**Background**

A maker of cassette-handling vehicles needs an arm to move wafer cassettes between the vehicle's deck and racks while people work nearby. The product is a six-axis collaborative robot arm, with its deck mounting and cassette gripper. The maker has machining, assembly and electronics test shops, and buys castings, forgings, mouldings, sheet work, extrusions, coatings, circuit boards and drive components.

**Goals**

- Payload of 10 kg at the flange, besides the tool.
- Bare arm: 1,000 mm from the turning axis to the tool axis, tool plumb.
- With tool and supply lines: 800 mm, flange 250 to 450 mm above the deck, over a 90° sector.
- At least 110°/s at the two joints nearest the deck and 150°/s at the others; full load at full reach may move slower.
- Repeatability of ±0.2 mm.
- Locate each cassette from above.
- Hold an 8 kg cassette without air, and against 150 N sideways in an emergency stop.

**Constraints**

- 400 a year.
- At most 65 kg, everything on the deck included.
- IP54 from foot to flange; 0 to 40 °C.
- ISO 10218-1 and ISO/TS 15066: sense contact, stop despite one failed stop channel, hold when power fails, and let a trapped person be freed without the 48 V.
- Vehicle supply: 48 V at 15 A (30 A for seconds), 24 V, CAN, two stop channels, air at 6 bar.
- Deck threads: M8 at (−47, −135), (165, −135), (165, 110) and (−47, 125) mm from the turning axis. Two vehicle antennas on M12 studs stand beside the arm.
- Tool face: ISO 9409-1-50-4-M6.
- Cassette: two facing top rails, 8 mm thick, edges 70 mm apart, each notched 4 mm deep for a 5 mm pin.

**Design reasoning**

### What full reach asks of the joints

With the tool plumb, the worst pose is the arm stretched out level. I make the links 495 and 468 mm long, with 130 mm from J4 to the tool axis, so that axis lies 1,093 mm from J2. The payload alone asks 10 × 9.81 × 1.093 = 107 N m there. With links, drives and tool I estimate 286 N m at J2, 126 at J3 and 27 at the wrist, to be confirmed on the first arm.

### Choices that set the layout

| Choice | Taken | Alternative | Why it loses |
|---|---|---|---|
| Wrist | J4 parallel to the elbow | J4 rolls the forearm | It splits the forearm with a turning seam and needs a straight-through housing. The parallel wrist uses one tee housing twice |
| Drive sizes | 40, 32 and 20 | Size 40 everywhere | Bought drive parts weigh 5.4 kg against 0.9 kg. Three in the wrist add at least 127 N m at J2: 413 against 355 rated |
| Shoulder drive | Size 40 | Size 32 | 160 N m rated against 286 |
| Power electronics | A board in each joint | A cabinet | 18 motor cores, plus brake and encoder leads, would twist in J1's tube. Now three supply cores and two thin leads do |
| Tool lines | Outside, in a 40 mm conduit | Through the hollow joints | Two 6 mm air tubes do not fit side by side in the wrist's 11 mm bore |
| Links | Tube bonded between two housings | One long casting | Both drive seats would have to be cut on one large, awkward piece |

### One cartridge in three sizes

Each joint is a hollow coaxial stack: torque sensor, crossed roller bearing, strain wave gear, frameless motor, brake and encoders. Rated torque is motor torque × ratio × 0.8.

| Joint | Load, N m | Rated | Gear peak | Brake at joint |
|---|---|---|---|---|
| J1, J2 | 286 at J2 | 3.7 × 120 × 0.8 = 355 | 800 | 5 × 120 = 600 |
| J3 | 126 | 2 × 100 × 0.8 = 160 | 430 | 2.4 × 100 = 240 |
| J4 to J6 | 27 | 0.5 × 100 × 0.8 = 40 | 105 | 0.6 × 100 = 60 |

Each brake holds more than 1.5 times the load, yet slips before its gear is overloaded. J1's bearing is rated for 800 N m of tilting, against roughly the same 286 N m from the stretched arm.

Heat is the tighter limit. A shut, uncooled motor bears about 16 kPa in its air gap for good. J2 stays below that: its 286 N m take about 12 kPa on a rotor 74 mm across and 28 mm long. J3's rotor, 47 mm across and 26 mm long, then gives only about 115 N m, so J3 holds the stretched pose for a limited time. How long must be worked out for 40 °C, and the controller must set J3's brake before then.

### Feeling contact and knowing position

Every joint's torque passes through a steel disc with twelve thin spokes. Gauges on four of them feed two converters, and a mismatch stops the arm. One magnet ring turns with the motor and one with the output, so gear wind-up is measured. Either stop channel alone cuts the gate supply and the brake current.

At 130°/s and 920 mm out, the tool moves at 2.27 × 0.92 = 2.1 m/s. By ISO/TS 15066 even the 10 kg load alone may strike a chest at only 280 / √(8 × 25,000) = 0.63 m/s. With half the 47 kg arm and some 2 kg of tool behind it, 35.5 kg in all, that falls to 280 / √(18.8 × 25,000) = 0.41 m/s. The controller therefore holds every point of arm, tool and load to a safety-rated 0.25 m/s, which contact measurements may lower, unless an equally rated scanner shows nobody within reach, or close enough to step in before the arm has slowed; beside people the arm then works more slowly.

### Wires that twist

Supply and bus run through a tube that turns with the output and keeps them off the rotor. Grommets hold them at both ends, and they wind forth and back between for slack. J3 is the hardest case: from its assembly pose it can turn 261° over 155 mm of free lead, about 1,680° per metre. I use loose fine-stranded wire without a jacket; its life needs a test.

### Links and foot

The upper arm's waist is 107 mm across with a 6 mm wall. At J2's gear peak it sees 800,000 N mm / 45,500 mm³ = 18 MPa; the 80 mm forearm sees about the same at J3's peak. The spigots are bonded over 14.5 mm between their chamfers. The elbow's 106 mm spigot carries 430,000 / (π × 53² × 14.5) = 3.4 MPa at peak. A dowel clocks each collar, and radial M5 screws back the bond. What the bond bears warm and under repeated load isn't shown yet; sample collars must be tested.

The base stands on a 15 mm deck plate that picks up the vehicle's M8 threads and carries the conduit fitting and antennas. An 800 N m overturning moment pulls about 2.6 kN on each of two M10 screws, taken across their 153 mm spacing.

### A grip that needs no air

The two claws enter between the rails 50 mm wide over their tips and spread 18 mm each. Their mouths are 8.4 mm high for the 8 mm rails, and a 5 mm dowel keys into each notch. Two 16 mm pistons give 2 × 201 mm² × 0.6 MPa = 241 N before friction. At full spread, end locks rated at 400 N a jaw hold without air. A finger's two side bars see about 110 MPa under 150 N, under half the 240 MPa or so at which 6061-T6 yields.

A camera with a ring light looks down beside the gripper, with a distance sensor.

### Pieces and how they are made

At 400 a year, sand casting and turning suit most of the arm.

| Pieces | Material | Process and what it asks |
|---|---|---|
| Base, six kinds of housing, two arm tubes | A356 | Sand cast with cores; walls of about 6 mm or more, machined thinner at the housings' necks; tapered sides, stock on machined faces |
| Gear cases, adapter flanges, motor cases, heat sinks, encoder hubs, seam and trim rings, tool flange | 6061-T6 | Turned, then drilled or milled; round pilots |
| Torque sensors | 42CrMo4 | Turned, spokes milled; 2.2 mm window corners |
| Rotor shafts | C45 | Turned, flats milled, hardened under the seal, ground |
| Cable tubes | Stainless 304 | Sawn, ends turned |
| Deck and tool plates, fingers, claws, conduit clamps | 6061-T6 | Milled from plate |
| Conduit posts | 6061-T6 | Turned from bar |
| Caps, camera cover | ABS | Injection moulded; even walls and draft |
| Cap gaskets; inlet gasket | Foam; EPDM | Die cut flat |
| Collar bands | EPDM | Cut from sleeve, stretched on |
| Connector plate, gland bracket | S235 | Laser cut; the bracket bent once |
| Drive, encoder and torque boards | FR4 | Assembled circuit boards |

Gears, bearings, motors, brakes, magnet rings, seals, connectors, camera and gripper cylinder are bought.

### Building and opening it

Each drive is built, run in and calibrated on the bench. Its sensor rim is bolted to the neighbouring link, or to the base at J1; the housing slides over it and is screwed on through the cap's opening. Heat sink and drive board follow. The base, turret and upper arm grow upward, the forearm is built aside, and they meet at J3. Caps, conduit and tool go on last.

For service, a cap comes off with three screws. Six more release drive board and heat sink without disturbing the encoders.

### Against the brief

| Target | Verdict |
|---|---|
| 10 kg payload | Met on estimated loads with the tool plumb; J3 holds full stretch only for a while |
| 1,000 mm bare reach | Met: √(1,093² + 137²) = 1,102 mm, with the tool axis 137 mm to the side |
| 800 mm with tool and lines, 250 to 450 mm high, 90° | Met: about 920 mm at the worst of these heights, over 105° |
| 110 and 150°/s | Not met without a scanner: the drives reach 130°/s at J1 and J2, 180 at J3 and J4, 250 at J5 and J6, but the speed limit then always holds, and with the tool 920 mm out it leaves J1 at most 0.25 / 0.92 = 0.27 rad/s, or 16°/s. Rated torque and top speed do not come together |
| ±0.2 mm | To be tested |
| Locate cassettes | Camera and distance sensor fitted; accuracy to be tested |
| Hold 8 kg without air, 150 N | Met, once they drop in, by the 400 N locks and the finger stress; drop test to follow |
| 400 a year | The processes suit it; the bench hours to run in and calibrate 6 × 400 = 2,400 drives a year have still to be worked out |
| 65 kg | Met by estimate: 47 kg arm + 6.5 kg plate, clamps and tool = 53.5 kg, which leaves 11.5 kg for the conduit and its lines |
| IP54, 0 to 40 °C | Seams, caps and sockets are sealed, but the model has no seal between foot and deck plate, and one must be added; both to be tested |
| Contact, stop, power loss, freeing | Sensors, two channels and brakes provided. The 24 V supply opens a brake in pulses to free a person. Beside people the controller holds 0.25 m/s, under the 0.41 m/s worked out for a chest, and the 120 mm gap; all to be tested to both standards |
| Supply | Met if the controller plans within it: J2 at full load and 110°/s needs about 690 W at its motor's shaft alone, so with losses and the other joints it draws on the 30 A that last for seconds |
| Deck, tool and cassette faces | Deck and tool met: holes at the four M8 points, four M6 on a 50 mm circle. Cassette open: at full spread the dowels span 77 mm between notch floors 78 mm apart, so the locks drop in only if cassettes vary by less than 1 mm; the buyer must give their tolerance |

The outside conduit is my main compromise. It narrows every joint's travel, and joint limits alone do not prevent collisions. The controller also keeps wrist, tool and any held cassette 120 mm from deck plate, base and turret, and allows J5 below 0° only with J6 at −20° or less, so that the camera clears the forearm. The joint limits by themselves leave only 25 mm, which spares a finger but can crush a hand or the arm behind it; ISO 13854 asks 120 mm for an arm. So the controller works out the gap from the joint angles as the arm moves, and a safety-rated space limit stops the arm before the gap is used up. The elbow is still open: upper arm and forearm close to 79 − 30 = 49° there, and a limit against trapping must be worked out. The 120 mm gap costs room close to the base, but none at the racks: the deck plate's furthest corner lies √(185² + 260²) = 319 mm from the turning axis, 481 mm short of the 800 mm reach. On the vehicle's deck, cassettes have to stand at least 120 mm clear of the deck plate; the vehicle's maker has yet to say whether there is room.

The model that follows has no scanner, and it notes neither the 0.25 m/s nor the 120 mm gap, which have still to be programmed. Still to be worked out are the scanner's place on the vehicle, where arm and racks do not blind it, how far its field must reach for the arm's stopping time, and its link to the controller. Release for work beside people waits for the elbow's limit, for the contact measurements and for tests of the speed limit and the gap.

design.py (build123d, millimetres) builds the pieces and their assembly, and ends with product, the parts list, where each made piece names the folder of its shop programs. Its other words: bodies: what moves as one, the first standing still; joins: how the copies of a body hold; joints: a tree, each at 0 in the pose drawn; couples: gears, screws, belts and cables; cables: drawn only; order: each copy with the way it comes from, and how far; show: about six seconds of the product at work; stands: false if it is held, hung or bolted down; mounted: what a wall, door or bench holds; part_of: the larger machine; carries: the load of its use; yearly: how many are made in a year; spec: the ratings, loads, sizes and flows of such a product; drives: what moves each axis; tools: tool points with their payload; unit: two parts of one bought reducer or screw. Part 1 of 4:

FILE: design.py
"""Six-axis collaborative arm on its deck plate, with conduit, camera and cassette gripper."""

import math
from collections import defaultdict
from dataclasses import dataclass
from functools import cache, partial
from itertools import groupby, pairwise
from types import SimpleNamespace as Sizes

from build123d import *


# ---------------------------------------------------------------- links and pose

UPPER_ARM, FOREARM, FLANGE = 495, 468, 130  # J2 to J3, J3 to J4, J5 to the flange's face
TURN, LEAN, RISE = 9, 17, 6  # turret from the deck's length, upper arm back from upright, forearm above level
FIT, PLAY, LEAD_IN = 0.04, 0.12, 0.5  # play of a turned pilot in its bore, and of a milled one; chamfer of pilots and bores
REGISTER = 0.01  # play of the pilots that centre a gear's three parts on each other, H6 on h5
CLOCKING, FLAT_PLAY = 0.2, 0.25  # play of a dowel that only clocks what a pilot centres, and across a shaft's two flats
GRIP, STRETCH = 0.03, 1.2  # a pressed dowel's hole, and a rubber band's bore, are this much under size

PITCH = {2.5: 0.45, 3: 0.5, 4: 0.7, 5: 0.8, 6: 1, 8: 1.25, 10: 1.5, 12: 1, 20: 1.5, 25: 1.5, 25.4: 0.794}
CLEAR = {2.5: 2.9, 3: 3.4, 4: 4.5, 5: 5.5, 6: 6.6, 8: 9, 10: 11}
HEAD = {2.5: 4.5, 3: 5.5, 4: 7, 5: 8.5, 6: 10, 8: 13, 10: 16}
KEY = {2.5: 2, 3: 2.5, 4: 3, 5: 4, 6: 5, 8: 6, 10: 8}


def polar(radius, angle):
    return radius * math.cos(math.radians(angle)), radius * math.sin(math.radians(angle))


def circle_of(pcd, count, start=0):
    return [polar(pcd / 2, start + 360 * k / count) for k in range(count)]


def bolts(count, m, length, pcd, start=None):
    """A bolt circle; it straddles the centre lines unless it has a start angle."""
    start = 180 / count if start is None else start
    return Sizes(m=m, length=length, pcd=pcd, start=start, spots=circle_of(pcd, count, start))


# ---------------------------------------------------------------- drives

# What sits on and behind the rotor: one set for J1 to J3, one for the wrist.
ARM_SET = Sizes(
    name="arm", shaft=30, shaft_bore=24, flats=27.8, bearing=42, bearing_name="ball bearing 6806-2RS 30 x 42 x 7", seal=37, tube=22, v_ring=(30, 6), runner=(42, 25),
    snap_ring=Sizes(groove=29, thick=1.5, wall=2.3), wave=Sizes(strip=0.5, newtons=85),
    steady=(25, 32), steady_name="6705-2Z", ring=55, collar=28, pole_pairs=64, pole=1.28, m=3, brake_pcd=66, post_pcd=70, pad=(19, 30, 39),
    board=100, board_hole=20, outer_plugs=45, plug_offset=8.5, power_plug=(15, 14, 5), motor_plug=(20, 14, 8), power_pin=2.2, motor_pin=2.8,
    amps=30, motor_amps=60, core=3.4, motor_core=3, lane=5)
WRIST_SET = Sizes(
    name="wrist", shaft=20, shaft_bore=16, flats=18.8, bearing=32, bearing_name="BEARING 6804", seal=26, tube=14, v_ring=(20, 4.5), runner=(28, 15),
    snap_ring=Sizes(groove=19.2, thick=1.2, wall=1.75), wave=Sizes(strip=0.3, newtons=60),
    steady=(15, 21), steady_name="6702-2Z", ring=33.5, collar=19, pole_pairs=32, pole=1.5, m=2.5, brake_pcd=43, post_pcd=57, pad=(12, 18, 25),
    board=74, board_hole=12, outer_plugs=31, plug_offset=6, power_plug=(9, 9, 4), motor_plug=(9, 9, 4), power_pin=1.3, motor_pin=1.4,
    amps=15, motor_amps=15, core=2, motor_core=1.6, lane=3)
BEARING_WIDTH, STEADY_WIDTH, SEAL_WIDTH, TUBE_WALL, CAM_HUB, BOARD = 7, 4, 4, 1.5, 8, 1.6
BRAKE_RIM, BRAKE_HUB, DOG = 1.5, 2, (2.5, 1.2)  # the rim that centres a brake; where its hub starts; a set screw's dog point, across and long
WAVE_SPRING = Sizes(waves=4, free=3.2, fitted=2)
SHIM, FLOAT = 0.3, 0.5  # shims are picked at assembly, and leave the rotor's rear bearing no end play; the steady bearing is free by this much along the axis
# Heights over the brake's back. The encoder board lies between the motor's ring and the output's, with a chip 0.4 from each.
ENCODER = Sizes(hub=(-7, 4.5), shaft_end=-1.5, motor_ring=(0.5, 5.7), output_ring=(10.3, 11.8), set_screws=(-4, 2.6, 8.1), m=3, track_gap=3.6)
CONE = Sizes(tip=0.8, seat=2)  # a set screw's cone point, and the hole in the cable tube that it seats in
ENCODER_BOARD = Sizes(z=7, thick=2, corners=[(0, -12), (12, -12), (16.5, -3.5), (16.5, 3.5), (12, 12), (0, 12)], corner=2.5, chip=3.5, plug=13,
                      m=2.5, length=6, spots=[(10, -8), (10, 8)], stud=4)
HEAT_SINK = Sizes(deck=(3.5, 11), skirt=8, gap=3, post=5, lead_slot=6, window=[(-8, -13), (12.5, -13), (17.5, -4), (17.5, 4), (12.5, 13), (-8, 13)], corner=3.5, overcut=0.2)
# Each circuit has its own number of poles, so that no plug latches in another's socket.
POLES = dict(brake=2, torque=4, tool=5, bus=6)
ENCODER_PLUG = (5.5, 3.5, 2.5)  # wide, long, high
BUS_LEAD, THIN_LEAD, GAUGE_LEAD, CORE_GAP, BEND = 2.4, 2, 0.8, 0.4, 3.2  # BEND: a lead's bending radius, in diameters
# In a cable tube: the angle of each lead and of its connector; the row of supply cores off the axis; how far the leads wind forth and back to store their slack.
LANES, ROW, LAY = dict(tube_power=270, tube_bus=165, tool=110, torque=55), 2, 240
INSERT, GROMMET = Sizes(start=5, length=6), Sizes(lip=1, flange=1.2, wider=3)  # they grip the leads, in the cable tube's output end and in the drive board
HUB_RISE, RIM_DROP, SENSOR_PILOT = 1.5, 2, 4.5  # a torque sensor's hub stands this far beyond its rim, toward the link and toward the bearing; its pilot's length
SPOKES, SPOKE_ROOT, GAUGED = 12, 2.2, (0, 90, 180, 270)
TORQUE_BOARD = Sizes(d=60, hole=22, bolts=bolts(2, 2.5, 6, 46, 45), plug=14, pads=27, washer=0.5)
FUSE_BLOCK = Sizes(size=(36, 22, 24), y=-42, lug=3, screws=[polar(58.5, angle) for angle in (240, 300)])  # under the elbow's cap


def joint_size(**named):
    """One size of joint. Stations (z_...) run along its axis from the seam into the housing."""
    s = Sizes(**named)
    kit, s.leads = s.set, s.gear_bolts.start  # the motor's leads leave at this angle, the brake's opposite
    s.z_spline = s.roller + s.cup_length
    s.z_adapter = s.z_spline + s.teeth
    s.z_case = s.z_adapter + s.adapter
    s.z_bulkhead = s.z_case + s.case_flange
    s.z_seal = s.z_adapter + s.pilot_length[1] + 1.5
    s.z_spring = s.z_seal + SEAL_WIDTH
    s.z_front = s.z_spring + WAVE_SPRING.fitted
    s.z_stator = s.z_case + s.stator_gap
    s.z_stack = s.z_stator + s.winding
    s.z_rear = s.z_stack + s.stack + s.winding + 1
    s.z_located = s.z_rear + 2
    s.z_brake = s.z_located + BEARING_WIDTH
    s.z_end = s.z_brake + BRAKE_RIM
    s.z_back = s.z_brake + s.brake.length
    s.z_deck = s.z_back + HEAT_SINK.deck[1]
    s.z_board = s.z_deck + HEAT_SINK.gap
    s.z_cam = s.z_spline + 1 - CAM_HUB
    s.z_hub = -s.sink - HUB_RISE
    s.closing = s.gear_bolts.spots[:: len(s.gear_bolts.spots) // 4]  # four screws close the drive on the bench
    s.fixing = [p for p in s.gear_bolts.spots if p not in s.closing]  # the others also pass through the bulkhead
    s.clocking = [(0, -s.gear_bolts.pcd / 2)]  # two dowels in line clock the drive's five rings and the housing
    s.groove = (2.6 * s.cord, 0.8 * s.cord)  # an O-ring's groove: how much wider than its pilot, and how deep
    s.brake.bolts = bolts(3, kit.m, s.brake.screw, kit.brake_pcd, s.leads + 60)
    s.sink_bolts = bolts(2, kit.m, 12, kit.brake_pcd, s.leads + 90)
    s.posts = bolts(4, kit.m, 12, kit.post_pcd, s.leads + 45)
    return s


# A brake slips before its gear is overloaded, and holds 1.5 times the joint's load or more.
# The motor of J1 and J2 gives its rated torque at 16 kPa in the air gap, which it bears for good in the shut housing.
LARGE = joint_size(
    name="40", set=ARM_SET, skin=174, belly=181, centre=99, rim=52, slant=20, crown=44, cove=1.2, lug=0, blend=26, seam=10, bright=2.5, mouth=5, room=162, throat=152, way=130,
    sink=12, sensor=162, hub=92, spokes=(102, 3.5), rim_bolts=bolts(12, 6, 20, 148), hub_bolts=bolts(12, 6, 16, 76), dowel=6,
    gear=135, race=116, race_width=16, z_race=28, moment=800, eye=32, roller=24, cup=102, cup_length=34, teeth=17, boss=(64, 6), cup_bolts=bolts(8, 10, 20, 48),
    pilot=107, pilot_length=(4, 2.5), cord=1.5, gear_bolts=bolts(16, 6, 80, 120), closing_length=70, pins=(4, 40, 24), adapter=10, case_flange=6, bulkhead=8, can=106, can_play=PLAY,
    stator=102, air_gap=75, rotor_bore=47, stack=28, winding=4.5, stator_gap=4.5, ratio=120, torque=3.7, peak=800, watts=750,
    brake=Sizes(d=83, length=17, torque=5, watts=10, grams=480, screw=25), heat_sink=(112, 102),
    grams=dict(spline=900, cup=240, cam=420, outer=950, inner=1350, stator=700, rotor=355))  # the rotor's magnets and iron ring come on an aluminium hub
MEDIUM = joint_size(
    name="32", set=ARM_SET, skin=150, belly=155, centre=98, rim=38, slant=28, crown=48, cove=1, lug=0, blend=18, seam=9, bright=2.5, mouth=5, room=138, throat=126, way=108,
    sink=12, sensor=138, hub=78, spokes=(80, 2.6), rim_bolts=bolts(12, 6, 20, 125), hub_bolts=bolts(8, 6, 16, 63), dowel=6,
    gear=110, race=80, race_width=20.5, z_race=20.5, moment=310, eye=26, roller=22.5, cup=81, cup_length=28, teeth=14, boss=(53, 6), cup_bolts=bolts(8, 8, 16, 40),
    pilot=87, pilot_length=(4, 2.5), cord=1.5, gear_bolts=bolts(16, 5, 80, 100), closing_length=70, pins=(4, 40, 24), adapter=10, case_flange=6, bulkhead=8, can=84, can_play=FIT,
    stator=76, air_gap=48, rotor_bore=38, stack=26, winding=6.5, stator_gap=2.5, ratio=100, torque=2, peak=430, watts=400,
    brake=Sizes(d=74, length=14, torque=2.4, watts=8, grams=300, screw=20), heat_sink=(98, 80),
    grams=dict(spline=500, cup=150, cam=220, outer=570, inner=700, stator=520, rotor=120))
SMALL = joint_size(
    name="20", set=WRIST_SET, skin=108, belly=116, centre=65, rim=44, slant=20, crown=45, cove=0.6, lug=17, blend=14, seam=7, bright=2, mouth=4, room=97, throat=88, way=76,
    sink=8, sensor=98, hub=52, spokes=(53, 1.8), rim_bolts=bolts(8, 4, 12, 88), hub_bolts=bolts(8, 4, 12, 38), dowel=4,
    gear=70, race=48, race_width=14.5, z_race=14.5, moment=90, eye=16, roller=16.5, cup=50, cup_length=21.5, teeth=7.5, boss=(33, 4), cup_bolts=bolts(8, 5, 10, 24),
    pilot=54, pilot_length=(4, 2.5), cord=1, gear_bolts=bolts(12, 3, 55, 62), closing_length=55, pins=(3, 30, 20), adapter=9, case_flange=4, bulkhead=6, can=54, can_play=FIT,
    stator=50, air_gap=32, rotor_bore=25, stack=18, winding=5, stator_gap=8, ratio=100, torque=0.5, peak=105, watts=100,
    brake=Sizes(d=49, length=13, torque=0.6, watts=6, grams=110, screw=20), heat_sink=(65, 51),
    grams=dict(spline=130, cup=45, cam=90, outer=180, inner=180, stator=150, rotor=35))
JOINT_SIZES = (LARGE, MEDIUM, SMALL)

# ---------------------------------------------------------------- housings, tubes, caps

# A housing is a tee: a barrel along z, and a branch along y that ends in the next drive's seat or in a tube's spigot.
TURRET = Sizes(size=LARGE, branch=LARGE.skin, reach=104, spigot=0, motor=True)
SHOULDER = Sizes(size=LARGE, branch=170, reach=96, spigot=161, screws=12, motor=True)
ELBOW_HEAD = Sizes(size=MEDIUM, branch=143, reach=90, spigot=134, screws=12, motor=True)
ELBOW = Sizes(size=MEDIUM, branch=115, reach=88, spigot=106, screws=8, motor=False)
FOREARM_HEAD = Sizes(size=SMALL, branch=101, reach=66, spigot=92, screws=8, motor=True)
WRIST = Sizes(size=SMALL, branch=SMALL.skin, reach=65, spigot=0, motor=True)
WALL, RIM_FLANGE, RING_WALL, TRIM_LIP = 6, 12, 2.5, (4, 1.5)
COLLAR = Sizes(height=19, socket=16, wall=6, spigot_wall=11, band=17, band_wall=2, m=5, length=14, sink=11.2, dowel=(4, 14))
UPPER_TUBE = Sizes(ends=(SHOULDER, ELBOW_HEAD), length=UPPER_ARM - SHOULDER.reach - ELBOW_HEAD.reach, waist=107, flares=((11, 30), (6, 16)))
FOREARM_TUBE = Sizes(ends=(ELBOW, FOREARM_HEAD), length=FOREARM - ELBOW.reach - FOREARM_HEAD.reach, waist=80, flares=((12, 26), (8, 16)))
CAP = Sizes(wall=2.5, bead=4, proud=0.8, fullness=2.6, lean=0.22, inset=8.5, angles=(90, 205, 335), well=6.6, floor=3, m=3, length=8)
CAP_GASKET = Sizes(thick=1.5, squeezed=1, inset=1, wide=13, stop=6)  # sponge, in a rebate of the cap; a collar under each screw is the stop

# ---------------------------------------------------------------- base, clamps, tool

DECK = Sizes(thick=15, corners=[(-130, -60), (-55, -155), (185, -155), (185, 260), (-10, 260), (-130, 60)], corner=20, screws=[(-47, -135), (165, -135), (165, 110), (-47, 125)],
             edge=0.5, fitting=(112, 200), well=(120, 72, 5), well_at=(100, 200), domes=[(5, 153), (5, 204)])
BASE = Sizes(foot=246, rim=20, top=178, height=56, hollow=(184, 24), bolts=bolts(4, 10, 35, 216), pocket=13, dowels=circle_of(216, 2, 90), dowel=8)
ZERO_MARK = Sizes(d=4, depth=3, base=(93, 52), elbow=(83, 161))  # radius and height of the dimples on base and elbow
INLET = Sizes(x=-124, wide=56, high=44, z=22, plate=(48, 36, 4), corner=4, screws=[(x, y) for x in (-18, 18) for y in (-12, 12)], thread=20, bore=25,
              gasket=1, squeezed=0.85, shank=10, plug=(19, 20), nose=15, loop=(60, 62))
TOOL_SOCKET = Sizes(thread=12, shank=9, seat=(18, 1), plug=(10, 14), nose=8, coil=(23, -21))  # seat: the spot face for its seal; coil: radius and height of its lead's spare turn
LATCH = Sizes(arm=6, ramp=2, barb=0.4, wall=0.7, play=0.1)  # on the nose of each socket's inner plug
ISO_FLANGE = Sizes(rim=63, recess=31.5, bolts=bolts(4, 6, 16, 50), pin=(25, 0), length=FLANGE - SMALL.centre, socket=-30)  # ISO 9409-1-50-4-M6
CLAMP = Sizes(span=102, ring=11, thick=16, gap=1, seat=8, pocket=8, screw=6.5, m=4, length=16, upper=(262, 208), fore=(205, 39))  # places: along the link, angle round it
CONDUIT, RIB = 40, Sizes(d=3, pitch=5)
TOOL_PLATE = Sizes(thick=12, corners=[(36, 36), (-36, 36), (-36, -70), (-43, -84), (-43, -161), (48, -161), (48, -84), (36, -70)], corner=8, pilot=4)
COVER = Sizes(centre=(4, -115), side=106, top=22, bottom=-57, corner=13, edge=9, wall=2.5, screws=[(-22, -100), (30, -148)],
              back_notch=(-1.5, 101, 62), side_notch=(17, 80, 40), lean=4)  # notches: off the middle, wide, high; the lean of their edges
CAMERA = Sizes(centre=(13, -105), side=50, bottom=-46, lens=30, mount=25.4, light=76, light_bottom=-76, screws=[(-5, -87), (31, -123)])
RANGER, POST_HEIGHT = (-29, -148), 24
PIGTAIL = Sizes(d=3, plug=(8, 28), cap=(6, 7), pin=(4, 4), lean=16, places=[(-52, -182, -16), (-55, -167, -21)])  # the camera's two spare connectors hang beside the cover
BRACKET = Sizes(thick=3, radius=3, angle=95, leg=19, half=20, gusset=(70, 9), foot=[(-7, 20), (-8, -11), (-46, -49), (-11, -78)], screws=[(-35, -48), (-10, -68)],
                place=Pos(32, -109, POST_HEIGHT) * Rot(0, 0, 224))  # its foot
CONDUIT_POSTS = [tuple((BRACKET.place * Pos(*p)).position)[:2] for p in BRACKET.screws]
GLAND = Sizes(d=42.5, length=49, thread=25, bore=19)
GRIPPER = Sizes(body=(52, 56), bottom=-60, screws=[(0, -22), (0, 22)], jaw=(27, 35), top=-28, stroke=18, rod=(8, 10, -50), ports=[(-20, -24), (-20, -40)], fitting=17,
                piston=16, rod_pitch=15, pinion=14, lock=(14, 12, 10), lock_pin=4)  # lock: across, long, off the middle
FINGER = Sizes(wide=68, thick=6, bottom=-76, ledge=(16, 6), sill=-62, window=(56, 21), screws=[(-14, -34), (14, -34)])
CLAW = Sizes(wide=20, back=8, tip=25, bottom=-108, nose=4, root=6.5, mouth=(-102, 8.4, 10), lead_in=1, pin=18, screws=[(-5, -66), (5, -66)])


# ---------------------------------------------------------------- features that many pieces share

class Round(float):
    """A corner's radius in a profile; a plain number there is a chamfer."""


def segments(profile):
    """A closed profile of (diameter, z, corner) as (start, end, middle of the arc or None), in radius and z."""
    points, ends = [Vector(p[0] / 2, p[1]) for p in profile], []
    for k, (p, corner) in enumerate(zip(points, (p[2] if len(p) > 2 else 0 for p in profile))):
        back, on = (points[k - 1] - p).normalized(), (points[(k + 1) % len(points)] - p).normalized()
        if isinstance(corner, Round):
            half = math.acos(back.dot(on)) / 2
            leg = corner / math.tan(half)
            ends += [(p + back * leg, None), (p + on * leg, p + (back + on).normalized() * (corner / math.sin(half) - corner))]
        else:
            ends += [(p + back * corner, None), (p + on * corner, None)] if corner else [(p, None)]
    return [(ends[k - 1][0], end, middle) for k, (end, middle) in enumerate(ends)]


def half_section(profile, plane=Plane.XZ):
    with BuildSketch(plane) as section:
        with BuildLine():
            for start, end, middle in segments(profile):
                Line(start, end) if middle is None else ThreePointArc(start, middle, end)
        make_face()
    return section.sketch


def ring(outside, bore, z0, z1, edge=0):
    return [(bore, z0, edge), (outside, z0, edge), (outside, z1, edge), (bore, z1, edge)]


def above(z):
    """A face at z that looks up."""
    return Plane.XY.offset(z)


def below(z):
    """A face at z that looks down; its y runs the other way."""
    return Plane((0, 0, z), (1, 0, 0), (0, 0, -1))


def flipped(spots):
    return [(x, -y) for x, y in spots]


def around(d, angle, z):
    """A face on a cylinder that looks outward."""
    return Plane((*polar(d / 2, angle), z), (0, 0, 1), (*polar(1, angle), 0))


@dataclass
class Holes:
    """Like holes in one face. kind: drill, tap or ream."""

    face: Plane
    spots: list
    d: float
    depth: float
    kind: str = "drill"
    through: bool = True
    counterbore: tuple = ()
    countersink: float = 0
    pointed: bool = False

    @property
    def core(self):
        return round((self.d - PITCH[self.d]) * 20) / 20

    @property
    def core_depth(self):
        return self.depth + 3 * PITCH[self.d]


def clearance(face, spots, m, depth, sunk=False):
    return Holes(face, spots, CLEAR[m], depth, counterbore=(HEAD[m] + 1, m + 0.5) if sunk else ())


def tapped(face, spots, m, engaged):
    return Holes(face, spots, m, engaged + 2 * PITCH[m], "tap", through=False)


DOWN, UP = (Align.CENTER, Align.CENTER, Align.MAX), (Align.CENTER, Align.CENTER, Align.MIN)
MIDDLE = [(0, 0)]


def hole_profile(h):
    if h.counterbore:
        mouth = [(h.counterbore[0], 0), (h.counterbore[0], -h.counterbore[1]), (h.d, -h.counterbore[1])]
    else:
        mouth = [(h.countersink, 0), (h.d, (h.d - h.countersink) / 2)] if h.countersink else [(h.d, 0)]
    floor = [(h.core, -h.depth), (h.core, -h.core_depth), (0, -h.core_depth)] if h.kind == "tap" and not h.through else [(0, -h.depth - 0.3 * h.d * h.pointed)]
    return [(0, 0), *mouth, (h.d, -h.depth), *floor]


def drill(groups):
    """Cuts the holes from the part that is being built."""
    cutters = [(h, turned(hole_profile(h))) for h in groups]
    if cutters:
        add([h.face.location * Pos(*p) * cutter for h, cutter in cutters for p in h.spots], mode=Mode.SUBTRACT)


def turned(profile, holes=()):
    with BuildPart() as piece:
        revolve(half_section(profile), Axis.Z)
        drill(holes)
    return piece.part


def rounded_outline(corners, radius):
    with BuildSketch() as outline:
        Polygon(*corners, align=None)
        fillet(outline.vertices(), radius)
    return outline.sketch


# ---------------------------------------------------------------- housings

def rim_plane(s):
    """The slanted face that a cap lies on; it is highest over the branch."""
    return Plane((0, 0, s.centre + s.rim), (1, 0, 0), (0, *polar(1, 90 + s.slant)))


def branch_plane(t):
    return Plane((0, t.reach, t.size.centre), (-1, 0, 0), (0, 1, 0))


def barrel_at(s, z):
    """The barrel swells from the seam to the cap."""
    return s.skin + (s.belly - s.skin) * (z - s.seam) / (s.centre + s.rim - s.seam)


def branch_bore(t):
    return t.spigot - 2 * COLLAR.spigot_wall if t.spigot else t.size.way


def seat_steps(s):
    """The recess that pilots a torque sensor's rim, and the wider step for the bright ring's lip."""
    step, deep = s.sensor + TRIM_LIP[0], TRIM_LIP[1]
    return [(s.sensor, -s.sink), (s.sensor, -deep, LEAD_IN), (step, -deep), (step, 0)]


def seat_profile(s):
    return [(0, -s.sink), *seat_steps(s), (0, 0)]


def seat_wall(s):
    """From a seat's face to the inside of its housing."""
    return s.sink + 3 * s.rim_bolts.m + 0.5


def seat_holes(s, face):
    floor, b = face.offset(-s.sink), s.rim_bolts
    return [tapped(floor, b.spots, b.m, b.length - s.sink + RIM_DROP), Holes(floor, [(0, -b.pcd / 2)], s.dowel - GRIP, 1.5 * s.dowel, "ream", through=False)]


def tee_skin(t):
    """Barrel and branch with their blend, both longer than the housing."""
    s = t.size
    low, high = -20, s.centre + s.skin
    with BuildPart() as skin:
        with Locations(Pos(0, 0, low) * Rot(0, 0, -90)):
            Cone(barrel_at(s, low) / 2, barrel_at(s, high) / 2, high - low, align=UP)
        with BuildSketch(Plane((0, 0, s.centre), (0, 0, -1), (0, 1, 0))):
            Circle(t.branch / 2)
        extrude(amount=t.reach + 30)
        fillet(skin.edges().filter_by(GeomType.BSPLINE), s.blend)
    return skin.part


def tee_room(t):
    """The cored inside, parted by the bulkhead that carries the drive"""
    s = t.size
    end_wall = t.reach - (8 if t.spigot else seat_wall(s))
    first = -20 if t.motor else seat_wall(s)
    with BuildPart() as room:
        with Locations(Pos(0, 0, first) * Rot(0, 0, -90)):
            Cylinder(s.room / 2, 2 * s.skin, align=UP)
        with BuildSketch(Plane((0, 0, s.centre), (0, 0, -1), (0, 1, 0))):
            Circle(min(t.branch - 2 * WALL, s.room - 3) / 2)
        extrude(amount=t.reach)
        split(bisect_by=Plane.XZ.offset(-end_wall))
        split(bisect_by=rim_plane(s).offset(-RIM_FLANGE), keep=Keep.BOTTOM)
        with Locations((0, 0, s.centre - 20)):
            Cylinder(s.throat / 2, s.skin, align=UP)
        if t.motor:
            revolve(half_section(ring(2 * s.skin, s.can, s.z_bulkhead, s.z_bulkhead + s.bulkhead)), Axis.Z, mode=Mode.SUBTRACT)
        else:
            with Locations((0, 0, -20)):
                Cylinder(s.way / 2, s.centre, align=UP)
        with BuildSketch(branch_plane(t).offset(s.gear / 2 + 2 - t.reach)):
            Circle(branch_bore(t) / 2)
        extrude(amount=t.reach)
    return room.part


def cap_axes(s):
    return s.belly / 2, s.belly / 2 / math.cos(math.radians(s.slant))


def cap_spots(s):
    across, along = cap_axes(s)
    return [(polar(across - CAP.inset, a)[0], polar(along - CAP.inset, a)[1]) for a in CAP.angles]


def collar_faces(t, d):
    """Where a collar's radial screws meet the diameter d; z runs from the branch's shoulder into the tube."""
    return [around(d, 360 * (k + 0.5) / t.screws, COLLAR.band / 2) for k in range(t.screws)]


def collar_pin_face(end, d):
    """Where the one dowel that clocks a collar meets the diameter d."""
    return Plane(end * around(d, 0, COLLAR.band / 2).location)


def zero_mark(point, angle):
    return Holes(Plane((*polar(point[0], angle), point[1]), z_dir=(*polar(1, angle), 1)).offset(1), MIDDLE, ZERO_MARK.d, ZERO_MARK.depth, through=False, pointed=True)


def housing_holes(t):
    s, face = t.size, branch_plane(t)
    holes = Sizes(rim=[tapped(rim_plane(s), cap_spots(s), CAP.m, CAP.length - CAP.floor)])
    bulkhead = [clearance(below(s.z_bulkhead), flipped(s.fixing), s.gear_bolts.m, s.bulkhead), Holes(below(s.z_bulkhead), flipped(s.clocking), s.pins[0] + CLOCKING, s.bulkhead)]
    holes.barrel = bulkhead if t.motor else seat_holes(s, below(0))
    holes.inside = [] if t.motor else [tapped(above(seat_wall(s)), FUSE_BLOCK.screws, 4, 7), zero_mark(ZERO_MARK.elbow, 90)]
    if t.spigot:
        holes.branch = [Holes(Plane(face.location * f.location), MIDDLE, COLLAR.m, COLLAR.spigot_wall + 0.5, "tap") for f in collar_faces(t, t.spigot)]
        holes.branch.append(Holes(collar_pin_face(face.location, t.spigot), MIDDLE, COLLAR.dowel[0] - GRIP, COLLAR.spigot_wall + 0.5, "ream"))
    else:
        holes.branch = seat_holes(s, face)
    return holes


def notch_width(s):
    """Four notches in the bulkhead take the closing screws' heads, which clock the drive, and let its leads pass."""
    return HEAD[s.gear_bolts.m] + 1.5


def housing(t):
    s, face = t.size, branch_plane(t)
    with BuildPart() as tee:
        add(tee_skin(t))
        split(bisect_by=face, keep=Keep.BOTTOM)
        split(bisect_by=rim_plane(s), keep=Keep.BOTTOM)
        split(bisect_by=above(s.seam if t.motor else 0))
        if t.motor:
            neck = s.skin - 2 * RING_WALL
            revolve(half_section([(0, s.mouth), (neck, s.mouth, LEAD_IN), (neck, s.seam), (0, s.seam)]), Axis.Z)
        else:
            add(below(0) * turned(seat_profile(s)), mode=Mode.SUBTRACT)
        if t.spigot:
            add(face * turned([(0, 0), (t.spigot - PLAY, 0), (t.spigot - PLAY, COLLAR.socket - 0.5, LEAD_IN), (0, COLLAR.socket - 0.5)]))
        else:
            add(face * turned(seat_profile(s)), mode=Mode.SUBTRACT)
        add(tee_room(t), mode=Mode.SUBTRACT)
        if t.motor:
            with BuildSketch(above(s.z_bulkhead)):
                with PolarLocations(s.gear_bolts.pcd / 2 - 6, 4, s.gear_bolts.start):
                    SlotCenterToCenter(12, notch_width(s))
            extrude(amount=s.bulkhead, mode=Mode.SUBTRACT)
        holes = housing_holes(t)
        drill(holes.rim + holes.barrel + holes.branch + holes.inside)
    return tee.part


def make_turret(): return housing(TURRET)
def make_shoulder_head(): return housing(SHOULDER)
def make_elbow_head(): return housing(ELBOW_HEAD)
def make_elbow(): return housing(ELBOW)
def make_forearm_head(): return housing(FOREARM_HEAD)
def make_wrist_housing(): return housing(WRIST)


def dome(s, wall=0):
    """A cap's crown, which leans toward its low side; with a wall, the room under it."""
    across, along = cap_axes(s)
    with BuildPart() as crown:
        for k in (1, 0.94, 0.87, 0.79, 0.7, 0.6, 0.49, 0.37, 0.25, 0.13, 0.02):
            rise = 1 - k**CAP.fullness
            with BuildSketch(above(rise * (s.crown - wall))):
                with Locations((0, -CAP.lean * along * rise)):
                    Ellipse(k * (across - 1.1 * wall), k * (along - 1.1 * wall))
        loft()
    return crown.part


def cap_wells(s):
    """The three screw wells of a cap."""
    mouth = CAP.well + 2 * s.crown * math.tan(math.radians(1))
    well = turned([(0, 0), (CLEAR[CAP.m], 0), (CLEAR[CAP.m], CAP.floor), (CAP.well, CAP.floor), (mouth, s.crown), (0, s.crown)])
    return [Pos(*p) * well for p in cap_spots(s)]


def cap_outside(s):
    with BuildPart() as outside:
        with BuildSketch():
            Ellipse(*(axis + CAP.proud for axis in cap_axes(s)))
        extrude(amount=CAP.bead)
        fillet(outside.edges().sort_by(Axis.Z)[-1], 1.2)
        add(dome(s))
        fillet(outside.faces().filter_by(Plane.XY).sort_by(Axis.Z)[1].inner_wires()[0].edges(), s.cove)
        if s.lug:
            with Locations(cap_spots(s)[0]):
                add(turned([(0, 1), (15, 1), (13, s.lug, Round(2)), (0, s.lug)]))
        add(cap_wells(s), mode=Mode.SUBTRACT)
    return outside.part


def cap_inside(s):
    with BuildPart() as inside:
        add(dome(s, CAP.wall))
        for p, angle in zip(cap_spots(s), CAP.angles):
            with BuildSketch():
                with Locations(Pos(*p) * Rot(0, 0, angle) * Pos(5, 0)):
                    SlotCenterToCenter(10, CAP.well + 3.6)
            extrude(amount=s.crown, taper=-1, mode=Mode.SUBTRACT)
        with BuildSketch():
            Ellipse(*(axis - CAP_GASKET.inset + 0.2 for axis in cap_axes(s)))
            with Locations(*cap_spots(s)):
                Circle(CAP_GASKET.stop / 2, mode=Mode.SUBTRACT)
        extrude(amount=CAP_GASKET.squeezed)
    return inside.part


def cap(s):
    with BuildPart() as shell:
        add(cap_outside(s))
        add(cap_inside(s), mode=Mode.SUBTRACT)
    return shell.part


def cap_gasket(s):
    g = CAP_GASKET
    with BuildPart() as gasket:
        with BuildSketch():
            Ellipse(*(axis - g.inset for axis in cap_axes(s)))
            Ellipse(*(axis - g.inset - g.wide for axis in cap_axes(s)), mode=Mode.SUBTRACT)
            with Locations(*cap_spots(s)):
                Circle(g.stop / 2, mode=Mode.SUBTRACT)
        extrude(amount=g.thick)
    return gasket.part


def make_cap_40(): return cap(LARGE)
def make_cap_32(): return cap(MEDIUM)
def make_cap_20(): return cap(SMALL)
def make_cap_gasket_40(): return cap_gasket(LARGE)
def make_cap_gasket_32(): return cap_gasket(MEDIUM)
def make_cap_gasket_20(): return cap_gasket(SMALL)


def seam_ring_profile(s):
    """The blue ring that is bonded to a housing's neck; it runs 0.5 clear of the bright ring."""
    bore, z0 = s.skin - 2 * RING_WALL + PLAY, s.bright + 0.5
    return [(bore, z0), (s.skin + 0.6, z0, 0.4), (s.skin + 0.6, s.seam, 0.4), (bore, s.seam, 0.4)]


def trim_ring_profile(s):
    """The bright ring on the driven link; the drive passes through it, and the seam's seal runs on it."""
    bore, lip, deep = s.sensor + 0.6, s.sensor + TRIM_LIP[0] - PLAY, TRIM_LIP[1] - 0.2
    return [(bore, -deep), (lip, -deep, 0.3), (lip, 0), (s.skin + 1, 0, 0.3), (s.skin + 1, s.bright, 0.5), (bore, s.bright)]


def ring_mark(profile):
    """A fine dot on each ring of a seam; the two meet in the middle of the joint's range"""
    d = max(p[0] for p in profile)
    z0, z1 = (p[1] for p in profile if p[0] == d)
    return [Holes(around(d, 0, (z0 + z1) / 2), MIDDLE, 1, 0.4, through=False, pointed=True)]


def marked_ring(profile): return turned(profile, ring_mark(profile))


def make_seam_ring_40(): return marked_ring(seam_ring_profile(LARGE))
def make_seam_ring_32(): return marked_ring(seam_ring_profile(MEDIUM))
def make_seam_ring_20(): return marked_ring(seam_ring_profile(SMALL))
def make_trim_ring_40(): return marked_ring(trim_ring_profile(LARGE))
def make_trim_ring_32(): return marked_ring(trim_ring_profile(MEDIUM))
def make_trim_ring_20(): return marked_ring(trim_ring_profile(SMALL))


# ---------------------------------------------------------------- arm tubes

def collar_d(t):
    return t.spigot + 2 * COLLAR.wall


def tube_end(tube, k):
    """Outside and inside of one flared end, each from the end face to the waist."""
    t, (rise, radius), c = tube.ends[k], tube.flares[k], COLLAR
    lip = collar_d(t) + 2 * c.band_wall
    outside = [(collar_d(t), 0, LEAD_IN), (collar_d(t), c.band), (lip, c.band), (lip, c.height), (tube.waist, c.height + rise, Round(radius))]
    inside = [(t.spigot, 0, LEAD_IN), (t.spigot, c.socket), (t.spigot - 10, c.socket), (tube.waist - 2 * WALL, c.height + rise - 5, Round(radius))]
    return outside, inside


def joined_ends(tube, near, far):
    mirrored = [[(p[0], tube.length - p[1], *p[2:]) for p in side] for side in far]
    return near[0] + mirrored[0][::-1] + mirrored[1] + near[1][::-1]


def tube_faces(tube):
    """Each end as the branch that enters it sees it."""
    return Location(), Pos(0, 0, tube.length) * Rot(0, 180, 0)


def tube_holes(tube):
    holes = []
    for t, end in zip(tube.ends, tube_faces(tube)):
        holes += [Holes(Plane(end * f.location), MIDDLE, CLEAR[COLLAR.m], COLLAR.wall + 0.5, countersink=COLLAR.sink + 0.6) for f in collar_faces(t, collar_d(t))]
        holes.append(Holes(collar_pin_face(end, collar_d(t)), MIDDLE, COLLAR.dowel[0] + FIT, COLLAR.wall + 0.5, "ream"))
    return holes


def arm_tube(tube):
    return turned(joined_ends(tube, tube_end(tube, 0), tube_end(tube, 1)), tube_holes(tube))


def make_upper_arm_tube(): return arm_tube(UPPER_TUBE)
def make_forearm_tube(): return arm_tube(FOREARM_TUBE)


def collar_band(t):
    """A rubber band, stretched over a collar's screws; it is drawn at its free bore."""
    return turned(ring(collar_d(t) + 2 * COLLAR.band_wall, collar_d(t) - STRETCH, 0, COLLAR.band))


def make_shoulder_band(): return collar_band(SHOULDER)
def make_upper_arm_band(): return collar_band(ELBOW_HEAD)
def make_elbow_band(): return collar_band(ELBOW)
def make_wrist_band(): return collar_band(FOREARM_HEAD)


# ---------------------------------------------------------------- base and deck plate

INLET_FACE = Plane((INLET.x, 0, INLET.z), (0, -1, 0), (-1, 0, 0))


def base_holes():
    return Sizes(
        top=seat_holes(LARGE, above(BASE.height)), bolts=[clearance(above(BASE.rim), BASE.bolts.spots, BASE.bolts.m, BASE.rim), zero_mark(ZERO_MARK.base, 0)],
        foot=[Holes(below(0), BASE.dowels, BASE.dowel + FIT, 11, "ream", through=False)],
        inlet=[Holes(INLET_FACE, MIDDLE, INLET.bore, -INLET.x - LARGE.way / 2 + 2, countersink=INLET.bore + 2 * LEAD_IN), tapped(INLET_FACE, INLET.screws, 3, 6)])


def bolt_pocket():
    """A seat for one foot screw, on the x axis: a round end that opens toward the rim."""
    x, (dx, dy) = BASE.bolts.pcd / 2, polar(BASE.pocket, 125)
    run, spread = polar(48, 35)
    with BuildSketch() as pocket:
        with BuildLine():
            ThreePointArc((x + dx, dy), (x - BASE.pocket, 0), (x + dx, -dy))
            Polyline((x + dx, -dy), (x + dx + run, -dy - spread), (x + dx + run, dy + spread), (x + dx, dy))
        make_face()
    return pocket.sketch


def base_skin(stock=0):
    """The flared foot and its inlet boss; as cast, stock is left on the foot, the top and the boss."""
    with BuildPart() as body:
        revolve(half_section([(0, -stock), (BASE.foot + 0.05 * stock, -stock), (BASE.foot - 1, BASE.rim + 1), (BASE.top, BASE.height),
                              *([(BASE.top - 1, BASE.height + stock)] if stock else []), (0, BASE.height + stock)]), Axis.Z)
        with BuildSketch(above(-stock)):
            with Locations((INLET.x + 25 - 3, 0)):
                Rectangle(50, INLET.wide + 0.07 * stock)
        extrude(amount=INLET.high + stock, taper=2)
    return body.part


def base_room():
    """The cored hollow, from the foot's face to the top"""
    hollow, ceiling = BASE.hollow
    return [(hollow, 0), (hollow - 12, ceiling, Round(6)), (LARGE.way, ceiling), (LARGE.way, BASE.height)]


def make_base():
    with BuildPart() as base:
        add(base_skin())
        revolve(half_section([(0, 0), *base_room(), (0, BASE.height)]), Axis.Z, mode=Mode.SUBTRACT)
        split(bisect_by=INLET_FACE, keep=Keep.BOTTOM)
        add(above(BASE.height) * turned(seat_profile(LARGE)), mode=Mode.SUBTRACT)
        with BuildSketch(above(BASE.rim)):
            with PolarLocations(0, 4, BASE.bolts.start):
                add(bolt_pocket())
        extrude(amount=BASE.height, mode=Mode.SUBTRACT)
        holes = base_holes()
        drill(holes.top + holes.bolts + holes.foot + holes.inlet)
    return base.part


def deck_holes():
    top = above(DECK.thick)
    return [Holes(top, BASE.bolts.spots, BASE.bolts.m, DECK.thick, "tap"), Holes(top, BASE.dowels, BASE.dowel - GRIP, 10, "ream", through=False),
            clearance(top, DECK.screws, 8, DECK.thick, sunk=True), Holes(top.offset(-DECK.well[2]), [DECK.fitting], 25, DECK.thick - DECK.well[2], "tap"),
            Holes(top, DECK.domes, 12, DECK.thick, "tap")]


def deck_well():
    with BuildSketch(above(DECK.thick)) as well:
        with Locations(DECK.well_at):
            SlotOverall(*DECK.well[:2])
    return well.sketch


def make_deck_plate():
    with BuildPart() as plate:
        extrude(rounded_outline(DECK.corners, DECK.corner), DECK.thick)
        extrude(deck_well(), -DECK.well[2], mode=Mode.SUBTRACT)
        chamfer(plate.edges().group_by(Axis.Z)[-1], DECK.edge)
        drill(deck_holes())
    return plate.part


def connector_plate_holes():
    thick = INLET.plate[2]
    return [clearance(above(thick), INLET.screws, 3, thick), Holes(above(thick), MIDDLE, INLET.thread, thick, "tap")]


def inlet_outline():
    with BuildSketch() as outline:
        RectangleRounded(*INLET.plate[:2], INLET.corner)
    return outline.sketch


def make_connector_plate():
    with BuildPart() as plate:
        extrude(inlet_outline(), INLET.plate[2])
        drill(connector_plate_holes())
    return plate.part


def make_inlet_gasket():
    face = above(INLET.gasket)
    with BuildPart() as gasket:
        extrude(inlet_outline(), INLET.gasket)
        drill([clearance(face, INLET.screws, 3, INLET.gasket), Holes(face, MIDDLE, INLET.bore + 2 * LEAD_IN, INLET.gasket)])
    return gasket.part


# ---------------------------------------------------------------- made pieces of a drive

def tube_seat(kit):
    return kit.tube - 1


def sensor_profile(s):
    rim, pilot, bore, boss = s.sensor - PLAY, s.eye - FIT, tube_seat(s.set), min(s.hub, s.race - 2)
    return [(bore, s.z_hub, 0.3), (s.hub, s.z_hub), (s.hub, -s.sink), (rim, -s.sink, LEAD_IN), (rim, -RIM_DROP, 0.3), (boss, -RIM_DROP),
            (boss, 0), (pilot, 0), (pilot, SENSOR_PILOT, LEAD_IN), (bore, SENSOR_PILOT, 0.3)]


def sensor_window(s):
    """The window between the spoke on the x axis and the next one."""
    inner, spoke = s.spokes
    with BuildSketch() as window:
        Circle(s.way / 2)
        Circle(inner / 2, mode=Mode.SUBTRACT)
        Polygon((0, 0), (s.way, 0), polar(s.way, 360 / SPOKES), align=None, mode=Mode.INTERSECT)
        with PolarLocations(s.way / 2, SPOKES):
            Rectangle(s.way / 2, spoke, mode=Mode.SUBTRACT)
        fillet(window.vertices(), SPOKE_ROOT)
    return window.sketch


def sensor_holes(s):
    rim, hub, thick, b = below(-s.sink), below(s.z_hub), s.sink - RIM_DROP, TORQUE_BOARD.bolts
    return [clearance(rim, s.rim_bolts.spots, s.rim_bolts.m, thick), Holes(rim, [(0, s.rim_bolts.pcd / 2)], s.dowel + FIT, thick, "ream"),
            clearance(hub, s.hub_bolts.spots, s.hub_bolts.m, -s.z_hub, sunk=True), tapped(hub, b.spots, b.m, b.length - BOARD)]


def torque_sensor(s):
    """Thin, deep spokes: rated torque bends them by 360 microstrain at the gauges, and they are stiff against the link's tilting moment."""
    with BuildPart() as sensor:
        revolve(half_section(sensor_profile(s)), Axis.Z)
        with BuildSketch():
            with PolarLocations(0, SPOKES):
                add(sensor_window(s))
        extrude(amount=-s.sink, mode=Mode.SUBTRACT)
        drill(sensor_holes(s))
    return sensor.part


def gear_case_profile(s):
    """The spacer round the flexspline; one bore centres the output bearing and the circular spline."""
    return ring(s.gear, s.pilot, s.z_race, s.z_spline, 0.3)


def gear_holes(s, face, depth, play=-GRIP):
    """The bolt circle and the dowel's hole of one ring."""
    return [clearance(face, s.gear_bolts.spots, s.gear_bolts.m, depth), Holes(face, s.clocking if face.z_dir.Z > 0 else flipped(s.clocking), s.pins[0] + play, depth, "ream")]


def adapter_profile(s):
    """The flange between gear and motor: it carries the shaft seal, and the front bearing floats in it on a wave spring."""
    kit, z0, z1, spigot = s.set, s.z_adapter, s.z_case, s.stator - REGISTER
    recess, top, hub = s.z_seal - 1, z1 + min(s.stator_gap - 0.5, 4), s.z_front + BEARING_WIDTH
    return [(s.pilot, z0, 0.3), (s.gear, z0, 0.3), (s.gear, z1, 0.3), (spigot, z1), (spigot, top, 0.3), (kit.bearing + 6, top), (kit.bearing + 6, hub, LEAD_IN),
            (kit.bearing, hub, LEAD_IN), (kit.bearing, s.z_spring), (kit.seal, s.z_spring, 0.3), (kit.seal, s.z_seal), (kit.shaft + 2, s.z_seal),
            (kit.shaft + 2, recess), (s.pilot, recess)]


def motor_case_profile(s):
    """The rear bearing's outer ring is clamped between its lip and the brake, and takes the wave generator's thrust both ways, 400 N at most.
    The rim at its back centres the brake inside and the heat sink outside."""
    kit, stack_end, lip = s.set, s.z_stack + s.stack, s.z_located - SHIM
    return [(s.stator, s.z_case, 0.3), (s.gear, s.z_case, 0.3), (s.gear, s.z_bulkhead, 0.3), (s.can - s.can_play, s.z_bulkhead), (s.can - s.can_play, s.z_end, LEAD_IN),
            (s.brake.d + FIT, s.z_end, 0.3), (s.brake.d + FIT, s.z_brake), (kit.bearing, s.z_brake, LEAD_IN), (kit.bearing, lip), (kit.bearing - 4, lip),
            (kit.bearing - 4, s.z_rear), (s.stator - 2, s.z_rear), (s.stator - 2, stack_end), (s.stator, stack_end)]


def motor_lead_z(s):
    return s.z_rear - s.winding / 2 + 1


def lead_window(s):
    """A window in the motor case's rear edge. The motor's plug passes it, and the leads fold into it while the housing slides on."""
    wide, _, high = s.set.motor_plug
    with BuildSketch(above(s.z_rear - s.winding)) as window:
        with PolarLocations(s.stator / 2 - high - 1, 1, s.leads):
            RectangleRounded(high + 10, wide + 4, 3.5, align=(Align.MIN, Align.CENTER))
    return window.sketch


def brake_screw_holes(s):
    return [Holes(above(s.z_brake), s.brake.bolts.spots, s.brake.bolts.m, s.z_brake - s.z_rear, "tap")]


def motor_case(s):
    with BuildPart() as case:
        revolve(half_section(motor_case_profile(s)), Axis.Z)
        extrude(lead_window(s), s.z_end, mode=Mode.SUBTRACT)
        drill(gear_holes(s, below(s.z_case), s.case_flange, CLOCKING) + brake_screw_holes(s))
    return case.part


def shaft_profile(s, stock=0):
    """Journals against shoulders that touch the inner rings only; a collar stops the rotor. stock: left for grinding."""
    kit, front, end = s.set, s.z_front + BEARING_WIDTH, s.z_back + ENCODER.shaft_end
    shoulder, seat, collar = kit.shaft + 3, s.rotor_bore - FIT, s.rotor_bore + 2
    journal, edge = kit.shaft + 2 * stock, LEAD_IN + stock
    return [(kit.shaft_bore, s.z_cam), (journal, s.z_cam, edge), (journal, front), (shoulder, front), (shoulder, front + 1), (collar, front + 1),
            (collar, s.z_stack), (seat, s.z_stack), (seat, s.z_rear - 1, 0.4), (shoulder, s.z_rear - 1), (shoulder, s.z_located), (journal, s.z_located),
            (journal, end, edge), (kit.shaft_bore, end)]


def snap_groove(s):
    """From and to. Its snap ring holds the rear bearing's inner ring against the shoulder."""
    return s.z_brake + SHIM - 0.1, s.z_brake + SHIM + s.set.snap_ring.thick


def shaft_flats(s):
    """Two flats drive the wave generator, and two the brake disc and the encoder hub: from, to."""
    return [(s.z_cam, s.z_adapter), (s.z_brake + 1, s.z_back + ENCODER.shaft_end)]


def dog_holes(s):
    """The dog points of two opposite set screws enter these, and take the wave generator's thrust; their shoulders bear on the flats and take up the play."""
    return [Holes(around(s.set.flats, angle, s.z_cam + CAM_HUB / 2), MIDDLE, DOG[0] + 0.1, 3) for angle in (0, 180)]


def rotor_shaft(s):
    with BuildPart() as shaft:
        revolve(half_section(shaft_profile(s)), Axis.Z)
        revolve(half_section(ring(s.set.shaft + 1, s.set.snap_ring.groove, *snap_groove(s))), Axis.Z, mode=Mode.SUBTRACT)
        for z0, z1 in shaft_flats(s):
            with BuildSketch(above(z0)):
                with PolarLocations(s.set.flats / 2 + 2, 2):
                    Rectangle(4, s.set.shaft)
            extrude(amount=z1 - z0, mode=Mode.SUBTRACT)
        drill(dog_holes(s))
    return shaft.part


def cable_tube_profile(s):
    """It turns with the output and keeps the cables off the rotor. The output's magnet ring stands on its rear shoulder."""
    d, seat, bore = s.set.tube, tube_seat(s.set) - FIT, s.set.tube - 2 * TUBE_WALL
    shoulder, end = s.z_back + ENCODER.hub[1] - STEADY_WIDTH, s.z_back + ENCODER.output_ring[1]
    return [(bore, s.z_hub, 0.4), (seat, s.z_hub, 0.3), (seat, SENSOR_PILOT), (d, SENSOR_PILOT), (d, shoulder), (seat, shoulder), (seat, end, 0.3), (bore, end, 0.4)]


def cone_seat(s):
    """The magnet ring's cone point centres itself in this hole, so the ring has one angle on the tube."""
    return [Holes(around(tube_seat(s.set), 0, s.z_back + ENCODER.set_screws[2]), MIDDLE, CONE.seat, TUBE_WALL)]


def hub_d(kit):
    """Brake hub and encoder hub pass through the brake."""
    return kit.shaft + 7


def encoder_hub_profile(kit):
    """On the rotor shaft's end: the motor's ring outside, and inside the bearing that steadies the output's ring and the cable tube."""
    (z0, z1), bore, web, seat = ENCODER.hub, kit.shaft + FIT / 2, kit.shaft_bore + 1, kit.steady[1]
    floor = z1 - STEADY_WIDTH
    return [(bore, z0, 0.3), (hub_d(kit), z0, 0.3), (hub_d(kit), z1, 0.3), (seat, z1, 0.3), (seat, floor), (seat - 2, floor), (seat - 2, floor - FLOAT),
            (web, floor - FLOAT), (web, ENCODER.shaft_end), (bore, ENCODER.shaft_end)]


def set_screw_hole(outside, inside, which):
    return [Holes(around(outside, 0, ENCODER.set_screws[which]), MIDDLE, ENCODER.m, (outside - inside) / 2 + 0.3, "tap")]

def encoder_hub_holes(kit): return set_screw_hole(hub_d(kit), kit.shaft, 0)


def encoder_board_place(s):
    """It stands on two posts on the brake and passes the bulkhead's bore with the drive. Its chips lie midway between the rings' two tracks."""
    master_track = s.set.pole_pairs * s.set.pole / math.pi
    return Rot(0, 0, s.leads + 180) * Pos(master_track - ENCODER.track_gap / 2 - ENCODER_BOARD.chip, 0, s.z_back + ENCODER_BOARD.z)


def heat_sink_profile(s):
    (outside, inside), mouth, under, hole = s.heat_sink, s.z_end - HEAT_SINK.skirt, s.z_back + HEAT_SINK.deck[0], s.set.ring + 1.5
    return [(s.can, mouth, LEAD_IN), (outside, mouth, LEAD_IN), (outside, s.z_deck, LEAD_IN), (hole, s.z_deck, 0.3), (hole, under), (inside, under), (inside, s.z_end), (s.can, s.z_end)]


def encoder_window(s):
    """The heat sink goes on and comes off over the encoder board, and touches neither it nor the rings."""
    with BuildSketch(Plane(encoder_board_place(s))) as window:
        add(rounded_outline(HEAT_SINK.window, HEAT_SINK.corner))
    return window.sketch


def brake_lead_slot(s):
    """Angle, from and to."""
    return s.leads + 180, s.z_end - HEAT_SINK.skirt, s.z_brake + s.brake.length / 2 + 3


def heat_sink_holes(s):
    top, thick, m = above(s.z_deck), HEAT_SINK.deck[1] - HEAT_SINK.deck[0], s.set.m
    in_wall = s.posts.pcd > s.heat_sink[1]
    return [clearance(top, s.sink_bolts.spots, m, thick, sunk=True),
            Holes(top, s.posts.spots, m, thick + in_wall, "tap", not in_wall, (2 * m + 0.1, HEAT_SINK.post - HEAT_SINK.gap))]


def heat_sink(s):
    """A cup over the brake. It carries the drive board, and leads the bridge's heat through the motor case into the casting."""
    angle, z0, z1 = brake_lead_slot(s)
    with BuildPart() as sink:
        revolve(half_section(heat_sink_profile(s)), Axis.Z)
        extrude(encoder_window(s), s.z_back + ENCODER_BOARD.z - s.z_end + HEAT_SINK.overcut, both=True, mode=Mode.SUBTRACT)
        with Locations(Pos(0, 0, z0) * Rot(0, 0, angle)):
            Box(s.can, HEAT_SINK.lead_slot, z1 - z0, align=(Align.MIN, Align.CENTER, Align.MIN), mode=Mode.SUBTRACT)
        drill(heat_sink_holes(s))
    return sink.part


def gear_case(s): return turned(gear_case_profile(s), gear_holes(s, above(s.z_spline), s.z_spline - s.z_race))
def adapter_flange(s): return turned(adapter_profile(s), gear_holes(s, below(s.z_adapter), s.adapter))
def cable_tube(s): return turned(cable_tube_profile(s), cone_seat(s))
def encoder_hub(kit): return turned(encoder_hub_profile(kit), encoder_hub_holes(kit))


def make_torque_sensor_40(): return torque_sensor(LARGE)
def make_torque_sensor_32(): return torque_sensor(MEDIUM)
def make_torque_sensor_20(): return torque_sensor(SMALL)
def make_gear_case_40(): return gear_case(LARGE)
def make_gear_case_32(): return gear_case(MEDIUM)
def make_gear_case_20(): return gear_case(SMALL)
def make_adapter_flange_40(): return adapter_flange(LARGE)
def make_adapter_flange_32(): return adapter_flange(MEDIUM)
def make_adapter_flange_20(): return adapter_flange(SMALL)
def make_motor_case_40(): return motor_case(LARGE)
def make_motor_case_32(): return motor_case(MEDIUM)
def make_motor_case_20(): return motor_case(SMALL)
def make_rotor_shaft_40(): return rotor_shaft(LARGE)
def make_rotor_shaft_32(): return rotor_shaft(MEDIUM)
def make_rotor_shaft_20(): return rotor_shaft(SMALL)
def make_cable_tube_40(): return cable_tube(LARGE)
def make_cable_tube_32(): return cable_tube(MEDIUM)
def make_cable_tube_20(): return cable_tube(SMALL)
def make_heat_sink_40(): return heat_sink(LARGE)
def make_heat_sink_32(): return heat_sink(MEDIUM)
def make_heat_sink_20(): return heat_sink(SMALL)
def make_encoder_hub_arm(): return encoder_hub(ARM_SET)
def make_encoder_hub_wrist(): return encoder_hub(WRIST_SET)


def round_board(d, hole, b, *more):
    return turned(ring(d, hole, 0, BOARD), [Holes(above(BOARD), b.spots, b.m + 0.2, BOARD), *more])


def drive_board(s):
    """The supply's and the motor's connectors have their pins in holes."""
    pins = [Holes(above(BOARD), [tuple((p.foot * Pos(k * p.size[0] / 3, 0)).position)[:2] for k in (-1, 0, 1)], p.pin, BOARD) for p in board_plugs(s).values() if p.pin]
    return round_board(s.set.board, s.set.board_hole, s.posts, *pins)


def encoder_board():
    e = ENCODER_BOARD
    with BuildPart() as board:
        extrude(rounded_outline(e.corners, e.corner), e.thick)
        drill([Holes(above(e.thick), e.spots, e.m + 0.2, e.thick)])
    return board.part


def make_encoder_board_arm(): return encoder_board()
def make_encoder_board_wrist(): return encoder_board()
def make_drive_board_arm(): return drive_board(LARGE)
def make_drive_board_wrist(): return drive_board(SMALL)
def make_torque_board(): return round_board(TORQUE_BOARD.d, TORQUE_BOARD.hole, TORQUE_BOARD.bolts)


def signal_kind(piece, circuit):
    """A JST GH connector. size: wide, long with its plug, thick."""
    poles = POLES[circuit]
    return Sizes(piece=piece, size=(3.25 + 1.25 * poles, 7, 4.25), pin=0, label=f"latched connector JST GH, {poles} poles", finish="white plastic", grams=0.3)


def supply_kind(kit):
    return Sizes(piece=f"Power plug {kit.name}", size=kit.power_plug, pin=kit.power_pin, label=f"keyed supply connector, 3 poles, {kit.amps} A peak", finish="red plastic", grams=3)


def motor_kind(kit):
    return Sizes(piece=f"Motor plug {kit.name}", size=kit.motor_plug, pin=kit.motor_pin, label=f"keyed connector, 3 poles, {kit.motor_amps} A peak", finish="yellow plastic", grams=3)


def lying(kind, radius, angle, outward, aside=0):
    """A side-entry connector on a board. foot: the middle of its footprint. mouth: where its lead leaves, along +y."""
    _, long, thick = kind.size
    place = Rot(0, 0, angle - 90) * Pos(aside, radius, BOARD) * Rot(0, 0, 0 if outward else 180)
    return Sizes(**vars(kind), entry="side", foot=place * Pos(0, -long / 2), mouth=place * Pos(0, 0, thick / 2))


def upright(kind, radius, angle):
    """A top-entry connector; it is plugged straight from the cap's opening."""
    foot = Rot(0, 0, angle + 90) * Pos(0, -radius, BOARD)
    return Sizes(**vars(kind) | {"piece": "Upright " + kind.piece.lower()}, entry="top", foot=foot, mouth=foot * Pos(0, 0, kind.size[1]) * Rot(90, 0, 0))


BUS_KIND, TORQUE_KIND = signal_kind("Bus plug", "bus"), signal_kind("Signal plug", "torque")
TORQUE_PLUG = lying(TORQUE_KIND, TORQUE_BOARD.plug, 90, False)
SUPPLY_ARCH = Sizes(slope=57, mouth=31.5)  # the arm's supply connector is too long to stand under a cap: its cores arch over and run down to it


def tube_leads(kit):
    """The leads that go down a cable tube: diameter, distance from the axis, and kind of connector."""
    leads = dict(tube_power=(kit.core, ROW, supply_kind(kit)), tube_bus=(BUS_LEAD, kit.lane, BUS_KIND), torque=(THIN_LEAD, kit.lane, TORQUE_KIND))
    return leads | ({"tool": (BUS_LEAD, kit.lane, signal_kind("Tool plug", "tool"))} if kit is WRIST_SET else {})


def lane_spot(kit, name, side=0):
    d, radius, _ = tube_leads(kit)[name]
    return tuple(Vector(radius, side * (d + CORE_GAP)).rotate(Axis.Z, LANES[name]))[:2]
